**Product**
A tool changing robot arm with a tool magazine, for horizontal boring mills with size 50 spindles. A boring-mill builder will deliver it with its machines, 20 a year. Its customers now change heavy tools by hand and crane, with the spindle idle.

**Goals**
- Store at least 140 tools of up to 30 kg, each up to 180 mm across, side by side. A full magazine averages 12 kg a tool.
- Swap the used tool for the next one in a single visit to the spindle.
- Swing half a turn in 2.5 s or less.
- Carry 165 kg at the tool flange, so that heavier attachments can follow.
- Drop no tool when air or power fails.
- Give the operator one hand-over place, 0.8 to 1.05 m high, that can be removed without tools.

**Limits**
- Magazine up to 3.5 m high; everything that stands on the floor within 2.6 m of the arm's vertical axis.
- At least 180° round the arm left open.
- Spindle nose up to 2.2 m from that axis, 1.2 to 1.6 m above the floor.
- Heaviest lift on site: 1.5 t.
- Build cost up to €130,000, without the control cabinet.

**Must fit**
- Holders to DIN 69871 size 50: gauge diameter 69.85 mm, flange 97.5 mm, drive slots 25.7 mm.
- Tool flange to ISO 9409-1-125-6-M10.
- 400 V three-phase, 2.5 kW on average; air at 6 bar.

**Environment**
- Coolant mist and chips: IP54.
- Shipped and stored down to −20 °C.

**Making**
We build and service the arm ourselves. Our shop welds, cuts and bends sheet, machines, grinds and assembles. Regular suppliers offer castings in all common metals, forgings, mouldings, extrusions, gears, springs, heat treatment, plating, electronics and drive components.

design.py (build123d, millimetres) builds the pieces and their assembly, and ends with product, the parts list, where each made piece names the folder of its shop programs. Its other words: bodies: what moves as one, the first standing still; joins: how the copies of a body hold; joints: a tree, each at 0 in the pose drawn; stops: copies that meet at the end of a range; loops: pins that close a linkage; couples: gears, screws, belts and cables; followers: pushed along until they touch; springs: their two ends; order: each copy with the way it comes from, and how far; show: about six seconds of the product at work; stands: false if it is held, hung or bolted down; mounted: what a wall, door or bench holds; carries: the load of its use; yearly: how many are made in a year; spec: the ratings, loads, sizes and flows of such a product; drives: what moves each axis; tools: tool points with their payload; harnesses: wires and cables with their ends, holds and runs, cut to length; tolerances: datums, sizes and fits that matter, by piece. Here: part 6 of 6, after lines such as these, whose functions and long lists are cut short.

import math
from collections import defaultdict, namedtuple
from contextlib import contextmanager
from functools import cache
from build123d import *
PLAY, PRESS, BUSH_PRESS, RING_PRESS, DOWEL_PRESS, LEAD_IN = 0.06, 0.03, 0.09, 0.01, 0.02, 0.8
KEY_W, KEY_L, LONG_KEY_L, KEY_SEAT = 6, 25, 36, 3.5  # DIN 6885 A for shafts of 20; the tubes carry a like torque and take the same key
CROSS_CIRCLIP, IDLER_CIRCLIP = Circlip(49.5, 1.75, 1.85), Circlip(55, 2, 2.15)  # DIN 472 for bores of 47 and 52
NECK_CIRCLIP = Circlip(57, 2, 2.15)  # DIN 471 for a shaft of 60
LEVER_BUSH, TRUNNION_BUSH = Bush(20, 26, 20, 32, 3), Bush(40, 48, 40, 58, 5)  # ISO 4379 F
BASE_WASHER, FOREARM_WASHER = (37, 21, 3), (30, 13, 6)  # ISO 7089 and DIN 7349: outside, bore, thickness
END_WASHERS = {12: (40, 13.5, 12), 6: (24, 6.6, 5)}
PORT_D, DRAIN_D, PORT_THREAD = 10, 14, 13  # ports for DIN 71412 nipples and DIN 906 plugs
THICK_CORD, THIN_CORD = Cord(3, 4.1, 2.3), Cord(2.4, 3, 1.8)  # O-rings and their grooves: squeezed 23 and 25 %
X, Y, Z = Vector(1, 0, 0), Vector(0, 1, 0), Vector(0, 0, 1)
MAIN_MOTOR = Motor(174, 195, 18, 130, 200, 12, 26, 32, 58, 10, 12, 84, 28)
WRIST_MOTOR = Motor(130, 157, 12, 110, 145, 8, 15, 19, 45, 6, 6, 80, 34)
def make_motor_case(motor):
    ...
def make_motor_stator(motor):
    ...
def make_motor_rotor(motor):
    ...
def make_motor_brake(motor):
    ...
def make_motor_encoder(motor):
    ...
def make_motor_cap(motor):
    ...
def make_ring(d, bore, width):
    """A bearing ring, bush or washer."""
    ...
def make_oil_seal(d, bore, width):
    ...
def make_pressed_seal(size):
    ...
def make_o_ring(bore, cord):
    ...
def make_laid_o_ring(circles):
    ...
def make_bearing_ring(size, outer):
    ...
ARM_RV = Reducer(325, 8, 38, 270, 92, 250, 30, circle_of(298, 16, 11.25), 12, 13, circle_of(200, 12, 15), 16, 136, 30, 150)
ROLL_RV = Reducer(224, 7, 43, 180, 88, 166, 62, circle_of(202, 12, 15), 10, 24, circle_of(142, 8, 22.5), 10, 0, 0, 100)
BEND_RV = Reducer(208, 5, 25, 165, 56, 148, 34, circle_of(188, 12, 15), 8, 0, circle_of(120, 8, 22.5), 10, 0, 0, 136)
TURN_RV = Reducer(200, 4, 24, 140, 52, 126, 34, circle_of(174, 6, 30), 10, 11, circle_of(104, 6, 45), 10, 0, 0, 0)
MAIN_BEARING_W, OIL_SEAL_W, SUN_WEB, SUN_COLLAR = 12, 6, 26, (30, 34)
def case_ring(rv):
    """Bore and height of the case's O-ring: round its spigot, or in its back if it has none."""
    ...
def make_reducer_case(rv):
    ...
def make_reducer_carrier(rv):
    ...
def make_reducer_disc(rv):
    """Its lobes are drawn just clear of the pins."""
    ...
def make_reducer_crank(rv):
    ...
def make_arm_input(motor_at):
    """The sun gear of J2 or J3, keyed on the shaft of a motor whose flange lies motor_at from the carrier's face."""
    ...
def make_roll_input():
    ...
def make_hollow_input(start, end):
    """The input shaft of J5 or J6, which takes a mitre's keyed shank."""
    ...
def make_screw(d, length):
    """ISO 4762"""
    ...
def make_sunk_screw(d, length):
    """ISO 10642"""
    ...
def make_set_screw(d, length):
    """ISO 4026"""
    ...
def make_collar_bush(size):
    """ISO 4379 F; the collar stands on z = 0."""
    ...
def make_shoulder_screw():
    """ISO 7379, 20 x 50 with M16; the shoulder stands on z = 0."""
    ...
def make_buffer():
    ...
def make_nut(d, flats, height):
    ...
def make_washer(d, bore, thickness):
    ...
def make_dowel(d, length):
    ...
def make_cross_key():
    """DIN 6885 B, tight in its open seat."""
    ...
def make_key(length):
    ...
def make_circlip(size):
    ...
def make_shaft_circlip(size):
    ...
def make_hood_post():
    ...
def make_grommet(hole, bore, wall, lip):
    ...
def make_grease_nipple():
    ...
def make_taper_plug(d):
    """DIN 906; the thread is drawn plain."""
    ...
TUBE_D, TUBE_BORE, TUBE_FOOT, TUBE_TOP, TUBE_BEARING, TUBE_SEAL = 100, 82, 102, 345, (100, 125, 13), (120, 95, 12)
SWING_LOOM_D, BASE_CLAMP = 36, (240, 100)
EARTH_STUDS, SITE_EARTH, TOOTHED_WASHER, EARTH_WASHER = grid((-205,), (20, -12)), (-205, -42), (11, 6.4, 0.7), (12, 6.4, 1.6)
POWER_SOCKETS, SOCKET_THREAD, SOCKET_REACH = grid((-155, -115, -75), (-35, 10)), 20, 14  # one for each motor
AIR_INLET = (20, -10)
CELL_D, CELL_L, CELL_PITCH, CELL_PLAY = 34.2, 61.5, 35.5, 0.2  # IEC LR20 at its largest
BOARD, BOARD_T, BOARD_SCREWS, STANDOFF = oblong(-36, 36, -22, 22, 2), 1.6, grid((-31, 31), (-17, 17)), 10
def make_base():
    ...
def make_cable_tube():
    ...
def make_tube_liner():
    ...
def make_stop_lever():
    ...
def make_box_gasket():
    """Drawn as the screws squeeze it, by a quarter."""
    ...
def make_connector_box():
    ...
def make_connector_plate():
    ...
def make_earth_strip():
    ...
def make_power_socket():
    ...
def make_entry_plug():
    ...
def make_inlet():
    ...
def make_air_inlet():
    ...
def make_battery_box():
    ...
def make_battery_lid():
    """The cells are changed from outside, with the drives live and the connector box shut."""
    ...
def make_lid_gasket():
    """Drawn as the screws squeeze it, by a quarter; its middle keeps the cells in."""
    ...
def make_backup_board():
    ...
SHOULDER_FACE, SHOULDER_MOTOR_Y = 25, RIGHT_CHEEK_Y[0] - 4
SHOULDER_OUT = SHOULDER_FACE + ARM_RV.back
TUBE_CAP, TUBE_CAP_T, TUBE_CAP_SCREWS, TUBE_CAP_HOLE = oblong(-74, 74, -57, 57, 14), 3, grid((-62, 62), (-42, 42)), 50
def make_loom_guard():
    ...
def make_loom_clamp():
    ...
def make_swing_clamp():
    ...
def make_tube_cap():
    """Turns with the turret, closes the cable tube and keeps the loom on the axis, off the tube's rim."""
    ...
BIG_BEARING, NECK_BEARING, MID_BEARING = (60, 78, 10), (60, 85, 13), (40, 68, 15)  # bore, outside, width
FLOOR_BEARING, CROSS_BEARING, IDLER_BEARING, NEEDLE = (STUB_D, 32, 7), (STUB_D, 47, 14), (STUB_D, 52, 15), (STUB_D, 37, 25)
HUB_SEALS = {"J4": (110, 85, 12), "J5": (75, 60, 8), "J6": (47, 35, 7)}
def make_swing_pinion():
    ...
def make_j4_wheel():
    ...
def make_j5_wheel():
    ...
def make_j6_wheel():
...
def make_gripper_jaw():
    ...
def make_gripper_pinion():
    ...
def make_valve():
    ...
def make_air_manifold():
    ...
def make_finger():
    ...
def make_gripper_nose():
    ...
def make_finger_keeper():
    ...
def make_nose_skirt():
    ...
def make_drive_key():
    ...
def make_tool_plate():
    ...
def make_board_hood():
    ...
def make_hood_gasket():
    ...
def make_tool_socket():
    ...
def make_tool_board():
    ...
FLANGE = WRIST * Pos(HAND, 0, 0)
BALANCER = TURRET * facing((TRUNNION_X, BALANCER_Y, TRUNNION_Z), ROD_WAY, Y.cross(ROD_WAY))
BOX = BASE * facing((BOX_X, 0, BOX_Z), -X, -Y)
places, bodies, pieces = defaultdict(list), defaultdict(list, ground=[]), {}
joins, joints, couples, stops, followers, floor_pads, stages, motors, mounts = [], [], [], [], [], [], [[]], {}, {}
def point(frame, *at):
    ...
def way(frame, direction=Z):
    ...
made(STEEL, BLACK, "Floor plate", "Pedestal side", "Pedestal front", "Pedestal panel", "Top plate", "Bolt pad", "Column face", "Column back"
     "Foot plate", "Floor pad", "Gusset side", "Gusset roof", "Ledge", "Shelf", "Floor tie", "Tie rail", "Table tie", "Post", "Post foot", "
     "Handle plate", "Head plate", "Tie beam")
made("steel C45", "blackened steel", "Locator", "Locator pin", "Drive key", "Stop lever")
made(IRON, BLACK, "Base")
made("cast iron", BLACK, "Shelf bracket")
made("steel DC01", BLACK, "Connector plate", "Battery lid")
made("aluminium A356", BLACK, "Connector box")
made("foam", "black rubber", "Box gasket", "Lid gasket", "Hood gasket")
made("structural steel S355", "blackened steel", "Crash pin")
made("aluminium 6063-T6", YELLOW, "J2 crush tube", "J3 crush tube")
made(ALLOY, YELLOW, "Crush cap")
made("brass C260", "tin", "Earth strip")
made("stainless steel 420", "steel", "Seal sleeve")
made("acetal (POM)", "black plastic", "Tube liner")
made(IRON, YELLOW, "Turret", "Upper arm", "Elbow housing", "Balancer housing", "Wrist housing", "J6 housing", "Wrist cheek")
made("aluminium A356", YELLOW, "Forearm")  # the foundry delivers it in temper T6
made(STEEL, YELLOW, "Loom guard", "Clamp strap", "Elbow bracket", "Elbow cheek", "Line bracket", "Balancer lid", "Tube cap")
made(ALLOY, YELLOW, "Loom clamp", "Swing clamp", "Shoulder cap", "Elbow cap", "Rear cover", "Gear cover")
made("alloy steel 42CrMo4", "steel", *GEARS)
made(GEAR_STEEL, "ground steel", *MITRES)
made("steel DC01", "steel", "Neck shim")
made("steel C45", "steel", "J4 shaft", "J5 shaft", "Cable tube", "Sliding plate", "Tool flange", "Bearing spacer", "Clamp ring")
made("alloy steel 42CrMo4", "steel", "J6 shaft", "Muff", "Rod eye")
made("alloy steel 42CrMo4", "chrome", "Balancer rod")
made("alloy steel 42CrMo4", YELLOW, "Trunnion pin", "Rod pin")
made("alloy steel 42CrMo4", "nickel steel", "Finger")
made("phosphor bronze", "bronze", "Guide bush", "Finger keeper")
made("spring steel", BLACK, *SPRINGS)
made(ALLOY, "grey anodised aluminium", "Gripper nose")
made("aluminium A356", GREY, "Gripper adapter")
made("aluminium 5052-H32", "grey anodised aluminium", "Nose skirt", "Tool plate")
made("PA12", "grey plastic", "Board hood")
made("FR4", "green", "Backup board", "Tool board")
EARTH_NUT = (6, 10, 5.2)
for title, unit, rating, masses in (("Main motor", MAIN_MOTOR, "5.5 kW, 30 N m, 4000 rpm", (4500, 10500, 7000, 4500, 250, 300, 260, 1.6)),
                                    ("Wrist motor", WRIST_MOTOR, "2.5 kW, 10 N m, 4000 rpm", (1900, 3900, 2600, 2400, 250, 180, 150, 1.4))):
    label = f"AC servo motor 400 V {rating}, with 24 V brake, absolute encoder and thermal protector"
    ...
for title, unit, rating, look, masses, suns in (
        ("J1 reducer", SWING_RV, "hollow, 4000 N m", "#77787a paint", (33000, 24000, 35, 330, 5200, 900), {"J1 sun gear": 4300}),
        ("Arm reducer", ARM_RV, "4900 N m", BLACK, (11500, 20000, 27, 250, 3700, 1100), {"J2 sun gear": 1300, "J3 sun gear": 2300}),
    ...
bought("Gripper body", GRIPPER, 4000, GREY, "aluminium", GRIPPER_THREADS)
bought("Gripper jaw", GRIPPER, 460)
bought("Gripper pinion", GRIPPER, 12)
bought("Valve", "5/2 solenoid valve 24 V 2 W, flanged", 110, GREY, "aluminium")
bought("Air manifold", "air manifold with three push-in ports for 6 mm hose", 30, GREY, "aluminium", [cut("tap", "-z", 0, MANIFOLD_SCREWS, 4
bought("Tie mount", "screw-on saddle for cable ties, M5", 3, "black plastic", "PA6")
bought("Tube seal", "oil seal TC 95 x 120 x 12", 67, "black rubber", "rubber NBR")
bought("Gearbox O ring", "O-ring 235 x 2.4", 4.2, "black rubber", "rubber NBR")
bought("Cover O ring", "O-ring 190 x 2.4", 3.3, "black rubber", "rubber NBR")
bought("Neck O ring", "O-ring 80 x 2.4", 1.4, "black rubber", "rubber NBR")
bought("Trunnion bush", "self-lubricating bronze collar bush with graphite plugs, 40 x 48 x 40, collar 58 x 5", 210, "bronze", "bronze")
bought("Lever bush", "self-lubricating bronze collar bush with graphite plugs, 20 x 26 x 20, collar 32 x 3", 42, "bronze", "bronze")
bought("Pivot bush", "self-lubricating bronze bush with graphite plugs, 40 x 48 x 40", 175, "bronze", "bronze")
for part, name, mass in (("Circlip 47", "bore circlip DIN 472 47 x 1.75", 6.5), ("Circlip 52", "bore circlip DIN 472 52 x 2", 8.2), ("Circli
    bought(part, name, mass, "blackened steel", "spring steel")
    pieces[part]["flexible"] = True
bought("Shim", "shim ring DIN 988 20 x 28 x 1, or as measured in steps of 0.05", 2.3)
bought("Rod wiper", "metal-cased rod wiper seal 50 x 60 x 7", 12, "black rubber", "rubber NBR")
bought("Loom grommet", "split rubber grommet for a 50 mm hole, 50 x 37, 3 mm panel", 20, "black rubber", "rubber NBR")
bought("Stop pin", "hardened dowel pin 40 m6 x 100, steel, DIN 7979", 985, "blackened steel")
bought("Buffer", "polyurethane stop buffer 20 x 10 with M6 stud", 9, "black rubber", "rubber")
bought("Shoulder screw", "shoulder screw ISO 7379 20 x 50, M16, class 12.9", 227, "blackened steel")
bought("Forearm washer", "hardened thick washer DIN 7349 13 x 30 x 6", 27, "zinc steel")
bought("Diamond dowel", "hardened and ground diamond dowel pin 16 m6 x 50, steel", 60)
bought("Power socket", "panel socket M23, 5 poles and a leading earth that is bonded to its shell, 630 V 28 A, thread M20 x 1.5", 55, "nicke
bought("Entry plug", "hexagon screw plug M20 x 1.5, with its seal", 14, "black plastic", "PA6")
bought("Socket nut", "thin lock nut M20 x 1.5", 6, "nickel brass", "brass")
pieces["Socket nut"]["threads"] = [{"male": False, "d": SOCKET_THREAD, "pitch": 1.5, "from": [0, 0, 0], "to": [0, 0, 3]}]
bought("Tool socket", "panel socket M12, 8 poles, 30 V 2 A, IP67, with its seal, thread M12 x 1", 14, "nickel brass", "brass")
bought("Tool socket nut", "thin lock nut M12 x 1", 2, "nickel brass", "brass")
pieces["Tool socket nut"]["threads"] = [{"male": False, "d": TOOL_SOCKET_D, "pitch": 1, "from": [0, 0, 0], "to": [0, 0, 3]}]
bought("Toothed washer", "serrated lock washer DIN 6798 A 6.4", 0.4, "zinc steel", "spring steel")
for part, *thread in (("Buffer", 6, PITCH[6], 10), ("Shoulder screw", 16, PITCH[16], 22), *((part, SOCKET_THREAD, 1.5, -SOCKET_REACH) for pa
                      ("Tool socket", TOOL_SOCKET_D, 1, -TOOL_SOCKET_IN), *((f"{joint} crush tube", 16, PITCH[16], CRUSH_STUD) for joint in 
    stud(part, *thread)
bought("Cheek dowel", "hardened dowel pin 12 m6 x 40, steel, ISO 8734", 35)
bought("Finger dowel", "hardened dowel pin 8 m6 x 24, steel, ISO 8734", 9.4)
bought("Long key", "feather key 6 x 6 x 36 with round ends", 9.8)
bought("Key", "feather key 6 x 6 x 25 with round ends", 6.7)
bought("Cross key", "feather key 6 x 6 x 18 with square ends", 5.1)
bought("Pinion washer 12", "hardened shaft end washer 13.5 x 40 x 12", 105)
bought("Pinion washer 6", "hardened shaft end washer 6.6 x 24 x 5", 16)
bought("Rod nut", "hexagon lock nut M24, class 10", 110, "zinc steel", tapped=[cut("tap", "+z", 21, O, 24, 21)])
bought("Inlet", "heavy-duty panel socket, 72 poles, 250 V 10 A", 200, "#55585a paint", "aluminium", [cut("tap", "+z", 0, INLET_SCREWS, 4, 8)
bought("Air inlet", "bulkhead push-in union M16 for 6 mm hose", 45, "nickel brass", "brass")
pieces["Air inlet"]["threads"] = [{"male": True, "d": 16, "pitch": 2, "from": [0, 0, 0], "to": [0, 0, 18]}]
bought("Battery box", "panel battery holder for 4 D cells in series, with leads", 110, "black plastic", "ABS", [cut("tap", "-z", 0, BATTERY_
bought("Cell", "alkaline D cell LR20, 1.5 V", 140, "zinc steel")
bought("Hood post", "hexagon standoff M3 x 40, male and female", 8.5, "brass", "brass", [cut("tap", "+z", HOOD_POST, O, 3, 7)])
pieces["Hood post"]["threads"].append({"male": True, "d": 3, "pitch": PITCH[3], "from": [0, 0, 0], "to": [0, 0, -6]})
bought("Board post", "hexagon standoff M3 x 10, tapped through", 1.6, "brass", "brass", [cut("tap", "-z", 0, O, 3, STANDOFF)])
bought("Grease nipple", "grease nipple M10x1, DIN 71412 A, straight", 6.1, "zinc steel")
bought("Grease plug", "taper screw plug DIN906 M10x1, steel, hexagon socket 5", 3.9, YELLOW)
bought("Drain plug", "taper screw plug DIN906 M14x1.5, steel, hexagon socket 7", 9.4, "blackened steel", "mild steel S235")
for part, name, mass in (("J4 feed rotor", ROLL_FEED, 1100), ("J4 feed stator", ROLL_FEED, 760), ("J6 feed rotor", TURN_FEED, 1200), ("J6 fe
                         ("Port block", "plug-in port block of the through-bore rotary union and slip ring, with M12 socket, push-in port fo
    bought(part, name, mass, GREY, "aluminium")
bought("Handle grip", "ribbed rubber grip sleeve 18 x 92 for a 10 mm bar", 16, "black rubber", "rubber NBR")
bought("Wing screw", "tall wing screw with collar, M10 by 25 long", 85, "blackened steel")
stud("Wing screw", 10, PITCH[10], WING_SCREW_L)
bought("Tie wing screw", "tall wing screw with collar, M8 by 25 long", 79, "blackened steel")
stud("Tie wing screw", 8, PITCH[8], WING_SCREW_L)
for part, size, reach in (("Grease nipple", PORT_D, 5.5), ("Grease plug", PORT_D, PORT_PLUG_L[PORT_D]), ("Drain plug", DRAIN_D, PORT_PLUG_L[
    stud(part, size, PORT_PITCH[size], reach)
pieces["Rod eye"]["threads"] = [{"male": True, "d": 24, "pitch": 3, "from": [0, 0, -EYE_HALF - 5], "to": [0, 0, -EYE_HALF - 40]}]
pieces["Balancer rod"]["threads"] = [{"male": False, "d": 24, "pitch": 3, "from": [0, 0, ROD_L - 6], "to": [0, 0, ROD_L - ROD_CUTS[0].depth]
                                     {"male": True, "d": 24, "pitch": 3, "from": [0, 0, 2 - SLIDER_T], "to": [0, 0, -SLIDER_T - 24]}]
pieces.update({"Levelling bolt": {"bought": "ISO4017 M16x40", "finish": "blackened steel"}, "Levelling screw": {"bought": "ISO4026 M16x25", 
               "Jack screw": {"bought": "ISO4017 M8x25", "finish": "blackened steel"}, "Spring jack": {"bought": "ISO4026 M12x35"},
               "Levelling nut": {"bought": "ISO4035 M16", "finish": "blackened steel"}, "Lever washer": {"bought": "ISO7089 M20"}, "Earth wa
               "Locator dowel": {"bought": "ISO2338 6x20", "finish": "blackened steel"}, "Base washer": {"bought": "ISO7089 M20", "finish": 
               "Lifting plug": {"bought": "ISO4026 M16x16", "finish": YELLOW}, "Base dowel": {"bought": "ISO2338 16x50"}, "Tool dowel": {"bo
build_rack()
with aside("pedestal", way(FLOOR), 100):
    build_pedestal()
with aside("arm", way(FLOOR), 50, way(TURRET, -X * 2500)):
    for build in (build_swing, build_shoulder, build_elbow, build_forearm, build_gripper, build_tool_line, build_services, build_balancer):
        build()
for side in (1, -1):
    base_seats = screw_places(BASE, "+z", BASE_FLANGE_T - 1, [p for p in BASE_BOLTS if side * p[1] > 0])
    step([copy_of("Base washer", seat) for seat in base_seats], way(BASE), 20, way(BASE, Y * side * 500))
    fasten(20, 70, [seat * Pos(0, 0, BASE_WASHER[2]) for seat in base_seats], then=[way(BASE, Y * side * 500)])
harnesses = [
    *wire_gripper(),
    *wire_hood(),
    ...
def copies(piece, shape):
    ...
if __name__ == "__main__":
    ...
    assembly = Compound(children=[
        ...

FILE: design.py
        *copies("Bearing 100x125 outer ring", make_bearing_ring(TUBE_BEARING, outer=True)),  # Bearing 100x125 outer ring
        *copies("Bearing 100x125 inner ring", make_bearing_ring(TUBE_BEARING, outer=False)),  # Bearing 100x125 inner ring
        *copies("Screw M12x65", make_screw(12, 65)),  # Screw M12x65
        *copies("Base", make_base()),  # Base
        *copies("Cable tube", make_cable_tube()),  # Cable tube
        *copies("Tube liner", make_tube_liner()),  # Tube liner
        *copies("Grease plug", make_taper_plug(PORT_D)),  # Grease plug
        *copies("Drain plug", make_taper_plug(DRAIN_D)),  # Drain plug
        *copies("Buffer", make_buffer()),  # Buffer
        *copies("Stop lever", make_stop_lever()),  # Stop lever
        *copies("Lever bush", make_collar_bush(LEVER_BUSH)),  # Lever bush
        *copies("Lever washer", make_ring(*BASE_WASHER)),  # Lever washer

        *copies("Shoulder screw", make_shoulder_screw()),  # Shoulder screw
        *copies("Screw M16x55", make_screw(16, 55)),  # Screw M16x55
        *copies("Tube cap", make_tube_cap()),  # Tube cap
        *copies("Loom grommet", make_grommet(TUBE_CAP_HOLE, SWING_LOOM_D + 1, TUBE_CAP_T, 4)),  # Loom grommet
        *copies("Main motor case", make_motor_case(MAIN_MOTOR)),  # Main motor case
        *copies("Main motor stator", make_motor_stator(MAIN_MOTOR)),  # Main motor stator
        *copies("Main motor brake", make_motor_brake(MAIN_MOTOR)),  # Main motor brake
        *copies("Main motor encoder", make_motor_encoder(MAIN_MOTOR)),  # Main motor encoder
        *copies("Main motor cap", make_motor_cap(MAIN_MOTOR)),  # Main motor cap
        *copies("Main motor bearing", make_ring(2 * MAIN_MOTOR.shaft + 14, MAIN_MOTOR.shaft + 8 + PLAY, 16)),  # Main motor bearing
        *copies("Main motor O ring", make_o_ring(MAIN_MOTOR.pilot - 3.2, 2)),  # Main motor O ring
        *copies("Main motor rotor", make_motor_rotor(MAIN_MOTOR)),  # Main motor rotor
        *copies("Swing pinion", make_swing_pinion()),  # Swing pinion
        *copies("Pinion washer 12", make_ring(*END_WASHERS[12])),  # Pinion washer 12
        *copies("Screw M12x40", make_screw(12, 40)),  # Screw M12x40
        *copies("Grease nipple", make_grease_nipple()),  # Grease nipple
        *copies("Arm reducer case", make_reducer_case(ARM_RV)),  # Arm reducer case
        *copies("Arm reducer carrier", make_reducer_carrier(ARM_RV)),  # Arm reducer carrier
        *copies("Arm reducer seal", make_oil_seal(ARM_RV.carrier + 8, ARM_RV.carrier, OIL_SEAL_W)),  # Arm reducer seal
        *copies("Arm reducer bearing", make_ring(ARM_RV.carrier + 8, ARM_RV.carrier + PLAY, MAIN_BEARING_W)),  # Arm reducer bearing
        *copies("Arm reducer O ring", make_o_ring(case_ring(ARM_RV)[0], THICK_CORD.d)),  # Arm reducer O ring
        *copies("Arm reducer face O ring", make_o_ring(ARM_RV.face_ring, THICK_CORD.d)),  # Arm reducer face O ring
        *copies("Arm reducer disc", make_reducer_disc(ARM_RV)),  # Arm reducer disc
        *copies("Arm reducer crankshaft", make_reducer_crank(ARM_RV)),  # Arm reducer crankshaft
        *copies("Upper arm", make_upper_arm()),  # Upper arm
        *copies("Shoulder cap", make_shoulder_cap()),  # Shoulder cap
        *copies("Countersunk screw M6x20", make_sunk_screw(6, 20)),  # Countersunk screw M6x20
        *copies("J2 sun gear", make_arm_input(SHOULDER_OUT - SHOULDER_MOTOR_Y)),  # J2 sun gear
        *copies("Screw M12x50", make_screw(12, 50)),  # Screw M12x50
        *copies("Elbow housing", make_elbow_housing()),  # Elbow housing
        *copies("Elbow cap", make_elbow_cap()),  # Elbow cap
        *copies("J3 sun gear", make_arm_input(ELBOW_OUT - ELBOW_MOTOR_Y)),  # J3 sun gear
        *copies("Forearm", make_forearm()),  # Forearm
        *copies("J4 reducer case", make_reducer_case(ROLL_RV)),  # J4 reducer case
        *copies("J4 reducer carrier", make_reducer_carrier(ROLL_RV)),  # J4 reducer carrier
        *copies("J4 sun gear", make_roll_input()),  # J4 sun gear
        *copies("J4 reducer seal", make_oil_seal(ROLL_RV.carrier + 8, ROLL_RV.carrier, OIL_SEAL_W)),  # J4 reducer seal
        *copies("J4 reducer bearing", make_ring(ROLL_RV.carrier + 8, ROLL_RV.carrier + PLAY, MAIN_BEARING_W)),  # J4 reducer bearing
        *copies("J4 reducer O ring", make_o_ring(case_ring(ROLL_RV)[0], THICK_CORD.d)),  # J4 reducer O ring
        *copies("J4 reducer face O ring", make_o_ring(ROLL_RV.face_ring, THICK_CORD.d)),  # J4 reducer face O ring
        *copies("J4 feed rotor", make_roll_feed_rotor()),  # J4 feed rotor
        *copies("J4 feed stator", make_roll_feed_stator()),  # J4 feed stator
        *copies("Screw M10x35", make_screw(10, 35)),  # Screw M10x35
        *copies("Wrist housing", make_wrist_housing()),  # Wrist housing
        *copies("Bearing 20x47 outer ring", make_bearing_ring(CROSS_BEARING, outer=True)),  # Bearing 20x47 outer ring
        *copies("Bearing 20x47 inner ring", make_bearing_ring(CROSS_BEARING, outer=False)),  # Bearing 20x47 inner ring
        *copies("Circlip 47", make_circlip(CROSS_CIRCLIP)),  # Circlip 47
        *copies("Cross mitre", make_cross_mitre()),  # Cross mitre
        *copies("Shim", make_ring(*SHIM)),  # Shim
        *copies("J5 shaft mitre", make_j5_shaft_mitre()),  # J5 shaft mitre
        *copies("Bearing 60x78 outer ring", make_bearing_ring(BIG_BEARING, outer=True)),  # Bearing 60x78 outer ring
        *copies("Bearing 60x78 inner ring", make_bearing_ring(BIG_BEARING, outer=False)),  # Bearing 60x78 inner ring
        *copies("Bearing spacer", make_bearing_spacer()),  # Bearing spacer
        *copies("Neck shim", make_neck_shim()),  # Neck shim
        *copies("Bearing 60x85 outer ring", make_bearing_ring(NECK_BEARING, outer=True)),  # Bearing 60x85 outer ring
        *copies("Bearing 60x85 inner ring", make_bearing_ring(NECK_BEARING, outer=False)),  # Bearing 60x85 inner ring
        *copies("Circlip 60", make_shaft_circlip(NECK_CIRCLIP)),  # Circlip 60
        *copies("J6 shaft mitre", make_j6_shaft_mitre()),  # J6 shaft mitre
        *copies("Bearing 20x37 outer ring", make_bearing_ring(NEEDLE, outer=True)),  # Bearing 20x37 outer ring
        *copies("Bearing 20x37 inner ring", make_bearing_ring(NEEDLE, outer=False)),  # Bearing 20x37 inner ring
        *copies("Key", make_key(KEY_L)),  # Key
        *copies("Muff", make_muff()),  # Muff
        *copies("Clamp ring", make_clamp_ring()),  # Clamp ring
        *copies("Neck O ring", make_o_ring(CLAMP_RING_GROOVE[0], THIN_CORD.d)),  # Neck O ring
        *copies("Seal sleeve", make_seal_sleeve()),  # Seal sleeve
        *copies("Oil seal 20x34", make_pressed_seal(INNER_SEAL)),  # Oil seal 20x34
        *copies("Oil seal 65x85", make_pressed_seal(SIDE_SEAL)),  # Oil seal 65x85
        *copies("Oil seal 85x110", make_pressed_seal(HUB_SEALS["J4"])),  # Oil seal 85x110
        *copies("Oil seal 60x75", make_pressed_seal(HUB_SEALS["J5"])),  # Oil seal 60x75
        *copies("Oil seal 35x47", make_pressed_seal(HUB_SEALS["J6"])),  # Oil seal 35x47
        *copies("J6 housing", make_j6_housing()),  # J6 housing
        *copies("Bearing 20x52 outer ring", make_bearing_ring(IDLER_BEARING, outer=True)),  # Bearing 20x52 outer ring
        *copies("Bearing 20x52 inner ring", make_bearing_ring(IDLER_BEARING, outer=False)),  # Bearing 20x52 inner ring
        *copies("Circlip 52", make_circlip(IDLER_CIRCLIP)),  # Circlip 52
        *copies("Cheek dowel", make_dowel(12, 40)),  # Cheek dowel
        *copies("Cross key", make_cross_key()),  # Cross key
        *copies("Cross wheel", make_cross_wheel()),  # Cross wheel
        *copies("Gear cover", make_gear_cover()),  # Gear cover
        *copies("Cover O ring", make_laid_o_ring(COVER_SEAL)),  # Cover O ring
        *copies("Countersunk screw M4x16", make_sunk_screw(4, 16)),  # Countersunk screw M4x16
        *copies("J5 reducer case", make_reducer_case(BEND_RV)),  # J5 reducer case
        *copies("J5 reducer carrier", make_reducer_carrier(BEND_RV)),  # J5 reducer carrier
        *copies("J5 sun gear", make_hollow_input(-2, BEND_RV.end)),  # J5 sun gear
        *copies("J5 reducer seal", make_oil_seal(BEND_RV.carrier + 8, BEND_RV.carrier, OIL_SEAL_W)),  # J5 reducer seal
        *copies("J5 reducer bearing", make_ring(BEND_RV.carrier + 8, BEND_RV.carrier + PLAY, MAIN_BEARING_W)),  # J5 reducer bearing
        *copies("J5 reducer O ring", make_o_ring(case_ring(BEND_RV)[0], THICK_CORD.d)),  # J5 reducer O ring
        *copies("J5 reducer face O ring", make_o_ring(BEND_RV.face_ring, THICK_CORD.d)),  # J5 reducer face O ring
        *copies("J5 hub mitre", make_j5_hub_mitre()),  # J5 hub mitre
        *copies("Long key", make_key(LONG_KEY_L)),  # Long key
        *copies("Screw M10x60", make_screw(10, 60)),  # Screw M10x60
        *copies("Wrist cheek", make_wrist_cheek()),  # Wrist cheek
        *copies("Screw M8x50", make_screw(8, 50)),  # Screw M8x50
        *copies("Screw M12x30", make_screw(12, 30)),  # Screw M12x30
        *copies("J6 reducer case", make_reducer_case(TURN_RV)),  # J6 reducer case
        *copies("J6 reducer carrier", make_reducer_carrier(TURN_RV)),  # J6 reducer carrier
        *copies("J6 sun gear", make_hollow_input(12, TURN_RV.end + 2)),  # J6 sun gear
        *copies("J6 reducer seal", make_oil_seal(TURN_RV.carrier + 8, TURN_RV.carrier, OIL_SEAL_W)),  # J6 reducer seal
        *copies("J6 reducer bearing", make_ring(TURN_RV.carrier + 8, TURN_RV.carrier + PLAY, MAIN_BEARING_W)),  # J6 reducer bearing
        *copies("J6 reducer O ring", make_o_ring(case_ring(TURN_RV)[0], THICK_CORD.d)),  # J6 reducer O ring
        *copies("J6 hub mitre", make_j6_hub_mitre()),  # J6 hub mitre
        *copies("Tool flange", make_tool_flange()),  # Tool flange
        *copies("Gearbox O ring", make_laid_o_ring(GEARBOX_SEAL)),  # Gearbox O ring
        *copies("J4 shaft", make_j4_shaft()),  # J4 shaft
        *copies("J4 wheel", make_j4_wheel()),  # J4 wheel
        *copies("J5 shaft", make_j5_shaft()),  # J5 shaft
        *copies("Bearing 40x68 outer ring", make_bearing_ring(MID_BEARING, outer=True)),  # Bearing 40x68 outer ring
        *copies("Bearing 40x68 inner ring", make_bearing_ring(MID_BEARING, outer=False)),  # Bearing 40x68 inner ring
        *copies("J5 wheel", make_j5_wheel()),  # J5 wheel
        *copies("J6 shaft", make_j6_shaft()),  # J6 shaft
        *copies("J6 wheel", make_j6_wheel()),  # J6 wheel
        *copies("Bearing 20x32 outer ring", make_bearing_ring(FLOOR_BEARING, outer=True)),  # Bearing 20x32 outer ring
        *copies("Bearing 20x32 inner ring", make_bearing_ring(FLOOR_BEARING, outer=False)),  # Bearing 20x32 inner ring
        *copies("Forearm washer", make_ring(*FOREARM_WASHER)),  # Forearm washer
        *copies("Wrist motor case", make_motor_case(WRIST_MOTOR)),  # Wrist motor case
        *copies("Wrist motor stator", make_motor_stator(WRIST_MOTOR)),  # Wrist motor stator
        *copies("Wrist motor brake", make_motor_brake(WRIST_MOTOR)),  # Wrist motor brake
        *copies("Wrist motor encoder", make_motor_encoder(WRIST_MOTOR)),  # Wrist motor encoder
        *copies("Wrist motor cap", make_motor_cap(WRIST_MOTOR)),  # Wrist motor cap
        *copies("Wrist motor bearing", make_ring(2 * WRIST_MOTOR.shaft + 14, WRIST_MOTOR.shaft + 8 + PLAY, 16)),  # Wrist motor bearing
        *copies("Wrist motor O ring", make_o_ring(WRIST_MOTOR.pilot - 3.2, 2)),  # Wrist motor O ring
        *copies("Wrist motor rotor", make_motor_rotor(WRIST_MOTOR)),  # Wrist motor rotor
        *copies("J4 pinion", make_j4_pinion()),  # J4 pinion
        *copies("Pinion washer 6", make_ring(*END_WASHERS[6])),  # Pinion washer 6
        *copies("Screw M6x25", make_screw(6, 25)),  # Screw M6x25
        *copies("J5 pinion", make_j5_pinion()),  # J5 pinion
        *copies("J6 pinion", make_j6_pinion()),  # J6 pinion
        *copies("Tool dowel", make_dowel(10, 20)),  # Tool dowel
        *copies("J6 feed rotor", make_turn_feed_rotor()),  # J6 feed rotor
        *copies("J6 feed stator", make_turn_feed_stator()),  # J6 feed stator
        *copies("Screw M5x10", make_screw(5, 10)),  # Screw M5x10
        *copies("Gripper adapter", make_gripper_adapter()),  # Gripper adapter
        *copies("Tool plate", make_tool_plate()),  # Tool plate
        *copies("Air manifold", make_air_manifold()),  # Air manifold
        *copies("Screw M4x8", make_screw(4, 8)),  # Screw M4x8
        *copies("Board post", make_nut(3, 5.5, STANDOFF)),  # Board post
        *copies("Screw M3x6", make_screw(3, 6)),  # Screw M3x6
        *copies("Tool board", make_tool_board()),  # Tool board
        *copies("Hood post", make_hood_post()),  # Hood post
        *copies("Screw M10x55", make_screw(10, 55)),  # Screw M10x55
        *copies("Gripper body", make_gripper_body()),  # Gripper body
        *copies("Gripper jaw", make_gripper_jaw()),  # Gripper jaw
        *copies("Gripper pinion", make_gripper_pinion()),  # Gripper pinion
        *copies("Finger", make_finger()),  # Finger
        *copies("Finger dowel", make_dowel(8, 24)),  # Finger dowel
        *copies("Gripper nose", make_gripper_nose()),  # Gripper nose
        *copies("Drive key", make_drive_key()),  # Drive key
        *copies("Screw M6x16", make_screw(6, 16)),  # Screw M6x16
        *copies("Screw M8x60", make_screw(8, 60)),  # Screw M8x60
        *copies("Finger keeper", make_finger_keeper()),  # Finger keeper
        *copies("Countersunk screw M3x12", make_sunk_screw(3, 12)),  # Countersunk screw M3x12
        *copies("Nose skirt", make_nose_skirt()),  # Nose skirt
        *copies("Screw M6x10", make_screw(6, 10)),  # Screw M6x10
        *copies("Valve", make_valve()),  # Valve
        *copies("Screw M4x20", make_screw(4, 20)),  # Screw M4x20
        *copies("Line bracket", make_line_bracket()),  # Line bracket
        *copies("Clamp strap", make_clamp_strap()),  # Clamp strap
        *copies("Elbow bracket", make_elbow_bracket()),  # Elbow bracket
        *copies("Screw M8x16", make_screw(8, 16)),  # Screw M8x16
        *copies("Loom clamp", make_loom_clamp()),  # Loom clamp
        *copies("Swing clamp", make_swing_clamp()),  # Swing clamp
        *copies("Screw M6x70", make_screw(6, 70)),  # Screw M6x70
        *copies("Screw M6x65", make_screw(6, 65)),  # Screw M6x65
        *copies("Elbow cheek", make_elbow_cheek()),  # Elbow cheek
        *copies("Screw M6x80", make_screw(6, 80)),  # Screw M6x80
        *copies("Loom guard", make_loom_guard()),  # Loom guard
        *copies("Screw M6x12", make_screw(6, 12)),  # Screw M6x12
        *copies("Box gasket", make_box_gasket()),  # Box gasket
        *copies("Connector box", make_connector_box()),  # Connector box
        *copies("Countersunk screw M5x10", make_sunk_screw(5, 10)),  # Countersunk screw M5x10
        *copies("Connector plate", make_connector_plate()),  # Connector plate
        *copies("Power socket", make_power_socket()),  # Power socket
        *copies("Socket nut", make_nut(SOCKET_THREAD, 24, 3)),  # Socket nut
        *copies("Entry plug", make_entry_plug()),  # Entry plug
        *copies("Inlet", make_inlet()),  # Inlet
        *copies("Air inlet", make_air_inlet()),  # Air inlet
        *copies("Inlet nut", make_nut(16, 24, 8)),  # Inlet nut
        *copies("Battery box", make_battery_box()),  # Battery box
        *copies("Screw M4x12", make_screw(4, 12)),  # Screw M4x12
        *copies("Backup board", make_backup_board()),  # Backup board
        *copies("Earth nut", make_nut(*EARTH_NUT)),  # Earth nut
        *copies("Earth strip", make_earth_strip()),  # Earth strip
        *copies("Toothed washer", make_washer(*TOOTHED_WASHER)),  # Toothed washer
        *copies("Earth washer", make_washer(*EARTH_WASHER)),  # Earth washer
        *copies("Screw M5x16", make_screw(5, 16)),  # Screw M5x16
        *copies("Port block", make_port_block()),  # Port block
        *copies("Screw M5x30", make_screw(5, 30)),  # Screw M5x30
        *copies("Cell", make_dowel(CELL_D, CELL_L)),  # Cell
        *copies("Battery lid", make_battery_lid()),  # Battery lid
        *copies("Lid gasket", make_lid_gasket()),  # Lid gasket
        *copies("Board hood", make_board_hood()),  # Board hood
        *copies("Hood gasket", make_hood_gasket()),  # Hood gasket
        *copies("Screw M3x10", make_screw(3, 10)),  # Screw M3x10
        *copies("Tool socket", make_tool_socket()),  # Tool socket
        *copies("Tool socket nut", make_nut(TOOL_SOCKET_D, 15, 3)),  # Tool socket nut
        *copies("Balancer lid", make_balancer_lid()),  # Balancer lid
        *copies("Guide bush", make_guide_bush()),  # Guide bush
        *copies("Rod wiper", make_pressed_seal(WIPER)),  # Rod wiper
        *copies("Balancer rod", make_balancer_rod()),  # Balancer rod
        *copies("Rod eye", make_rod_eye()),  # Rod eye
        *copies("Pivot bush", make_ring(*PIVOT_BUSH)),  # Pivot bush
        *copies("Trunnion bush", make_collar_bush(TRUNNION_BUSH)),  # Trunnion bush
        *copies("Outer spring", make_outer_spring()),  # Outer spring
        *copies("Middle spring", make_middle_spring()),  # Middle spring
        *copies("Inner spring", make_inner_spring()),  # Inner spring
        *copies("Sliding plate", make_sliding_plate()),  # Sliding plate
        *copies("Rod nut", make_nut(24, 36, 21)),  # Rod nut
        *copies("Balancer housing", make_balancer_housing()),  # Balancer housing
        *copies("Spring jack", make_set_screw(12, SPRING_JACK_L)),  # Spring jack
        *copies("Trunnion pin", make_trunnion_pin()),  # Trunnion pin
        *copies("Rod pin", make_rod_pin()),  # Rod pin
        *copies("Rear cover", make_rear_cover()),  # Rear cover
        *copies("Countersunk screw M6x35", make_sunk_screw(6, 35)),  # Countersunk screw M6x35
        *copies("Base washer", make_ring(*BASE_WASHER)),  # Base washer
        *copies("Screw M20x70", make_screw(20, 70)),  # Screw M20x70
    ])

# Rated and peak N m, degrees a second: the lesser of what the reducer bears and what the motor gives through it at 85 %.
# The amplifiers hold J1 and J2 to lower speeds, from which their stops can catch them.
DRIVES = {"J1": (4000, 10000, 115), "J2": (4900, 12250, 100), "J3": (4700, 11750, 125), "J4": (1000, 2500, 180), "J5": (1000, 2500, 180), "J6": (600, 1500, 260)}
COUPLED = {"J5": "J4", "J6": "J5"}  # the motor of J6 turns with J4 as well, as its couples say

product = {
    "name": "Robotic tool changer with rack magazine",
    "yearly": 20,
    "pieces": pieces,
    "bodies": dict(bodies),
    "joins": joins,
    "joints": joints,
    "stops": stops,
    "followers": followers,
    "couples": couples,
    "loops": [{"between": ["rod", "upper arm"], "at": point(BALANCER, 0, 0, ROD_REACH), "axis": way(BALANCER, Y)}],
    "springs": [{"copy": f"{name}-1", "from": ["rod", point(BALANCER, 0, 0, SLIDER_AT + coil.seat)], "to": ["balancer", point(BALANCER, 0, 0, CAN_MOUTH - LID_SPIGOT)]}
                for name, coil in SPRINGS.items()],
    "drives": [
        *({"joint": j, "by": list(motors[j][3:]), "rated": rated, "peak": peak, "speed": speed, "brake": True, **({"with": COUPLED[j]} if j in COUPLED else {})}
          for j, (rated, peak, speed) in DRIVES.items()),
        *({"joint": f"grip {label}", "by": [f"Gripper body-{k}", f"Gripper jaw-{2 * k - 1}"], "rated": 1600, "peak": 1600, "speed": 60} for k, label in enumerate(STATIONS, 1)),
    ],
    "tools": [{"on": "Tool flange-1", "at": point(FLANGE, 0, 0, 0), "payload_kg": 165}],
    "harnesses": harnesses,
    "tolerances": {"together": [["J6 housing", "Wrist cheek"]]},
    "order": stages[0],
    "show": [
        {"move": {"J2": -14, "J3": -16}, "seconds": 0.7},
        {"move": {"J1": -20.6, "J2": -7.8, "J3": -32.3, "J4": 72.6, "J5": 56.7, "J6": -60.2, "grip A": JAW_STROKE}, "seconds": 1.1},
        {"move": {"J1": -21.42, "J2": 0.5, "J3": -25.9, "J4": 70.9, "J5": 56.6, "J6": -57.8}, "seconds": 0.6},
        {"move": {"grip A": 0}, "seconds": 0.3},
        {"move": {"J2": 0.05, "J3": -25.05, "J4": 71.7, "J5": 56.2, "J6": -59.3}, "seconds": 0.3},
        {"move": {"J1": -20.5, "J2": -9.6, "J3": -32.4, "J4": 73.8, "J5": 56.3, "J6": -62.3}, "seconds": 0.5},
        {"move": {"J1": -115, "J2": -10, "J3": -25, "J4": 0, "J5": -45, "J6": 90, "grip B": JAW_STROKE}, "seconds": 1.3},
        {"move": {"J1": -135, "J2": 40, "J3": 20, "J5": -25}, "seconds": 0.9},
        {"move": {"grip B": 0}, "seconds": 0.3},
        {"move": {"J6": -90}, "seconds": 0.9},
    ],
    "carries": [{"on": ["Finger-1", "Finger-2"], "newtons": 300}, {"on": ["Shelf-7"], "newtons": 1500}],
    "stands": False,
    # The site's anchors pass through the floor plate and the foot plates; the pads are only pinched between the floor and the levelling screws
    "mounted": [f"{piece}-{k + 1}" for piece in ("Floor plate", "Floor pad") for k in range(len(places[piece]))],
    # The arm weighs 1090 kg; 1650 kg for rack, pedestal and gripper is an estimate.
    "spec": {"grams": 2740000, "volts": 400, "watts": 2500, "ip": 54, "mates": [["Tool flange-1", "PCD 125"]],
             "loads": [{"on": "Tool flange-1", "newtons": 1620, "way": [0, 0, -1], "at": point(FLANGE, 0, 0, 0)}],
             "flows": [{"of": "air", "bar": 6, "bore": 4, "in": point(BOX, *AIR_INLET, -10), "out": point(valve, *VALVE_PORT, -GRIPPER_HALF_H - 2)} for valve in places["Valve"]]},
}
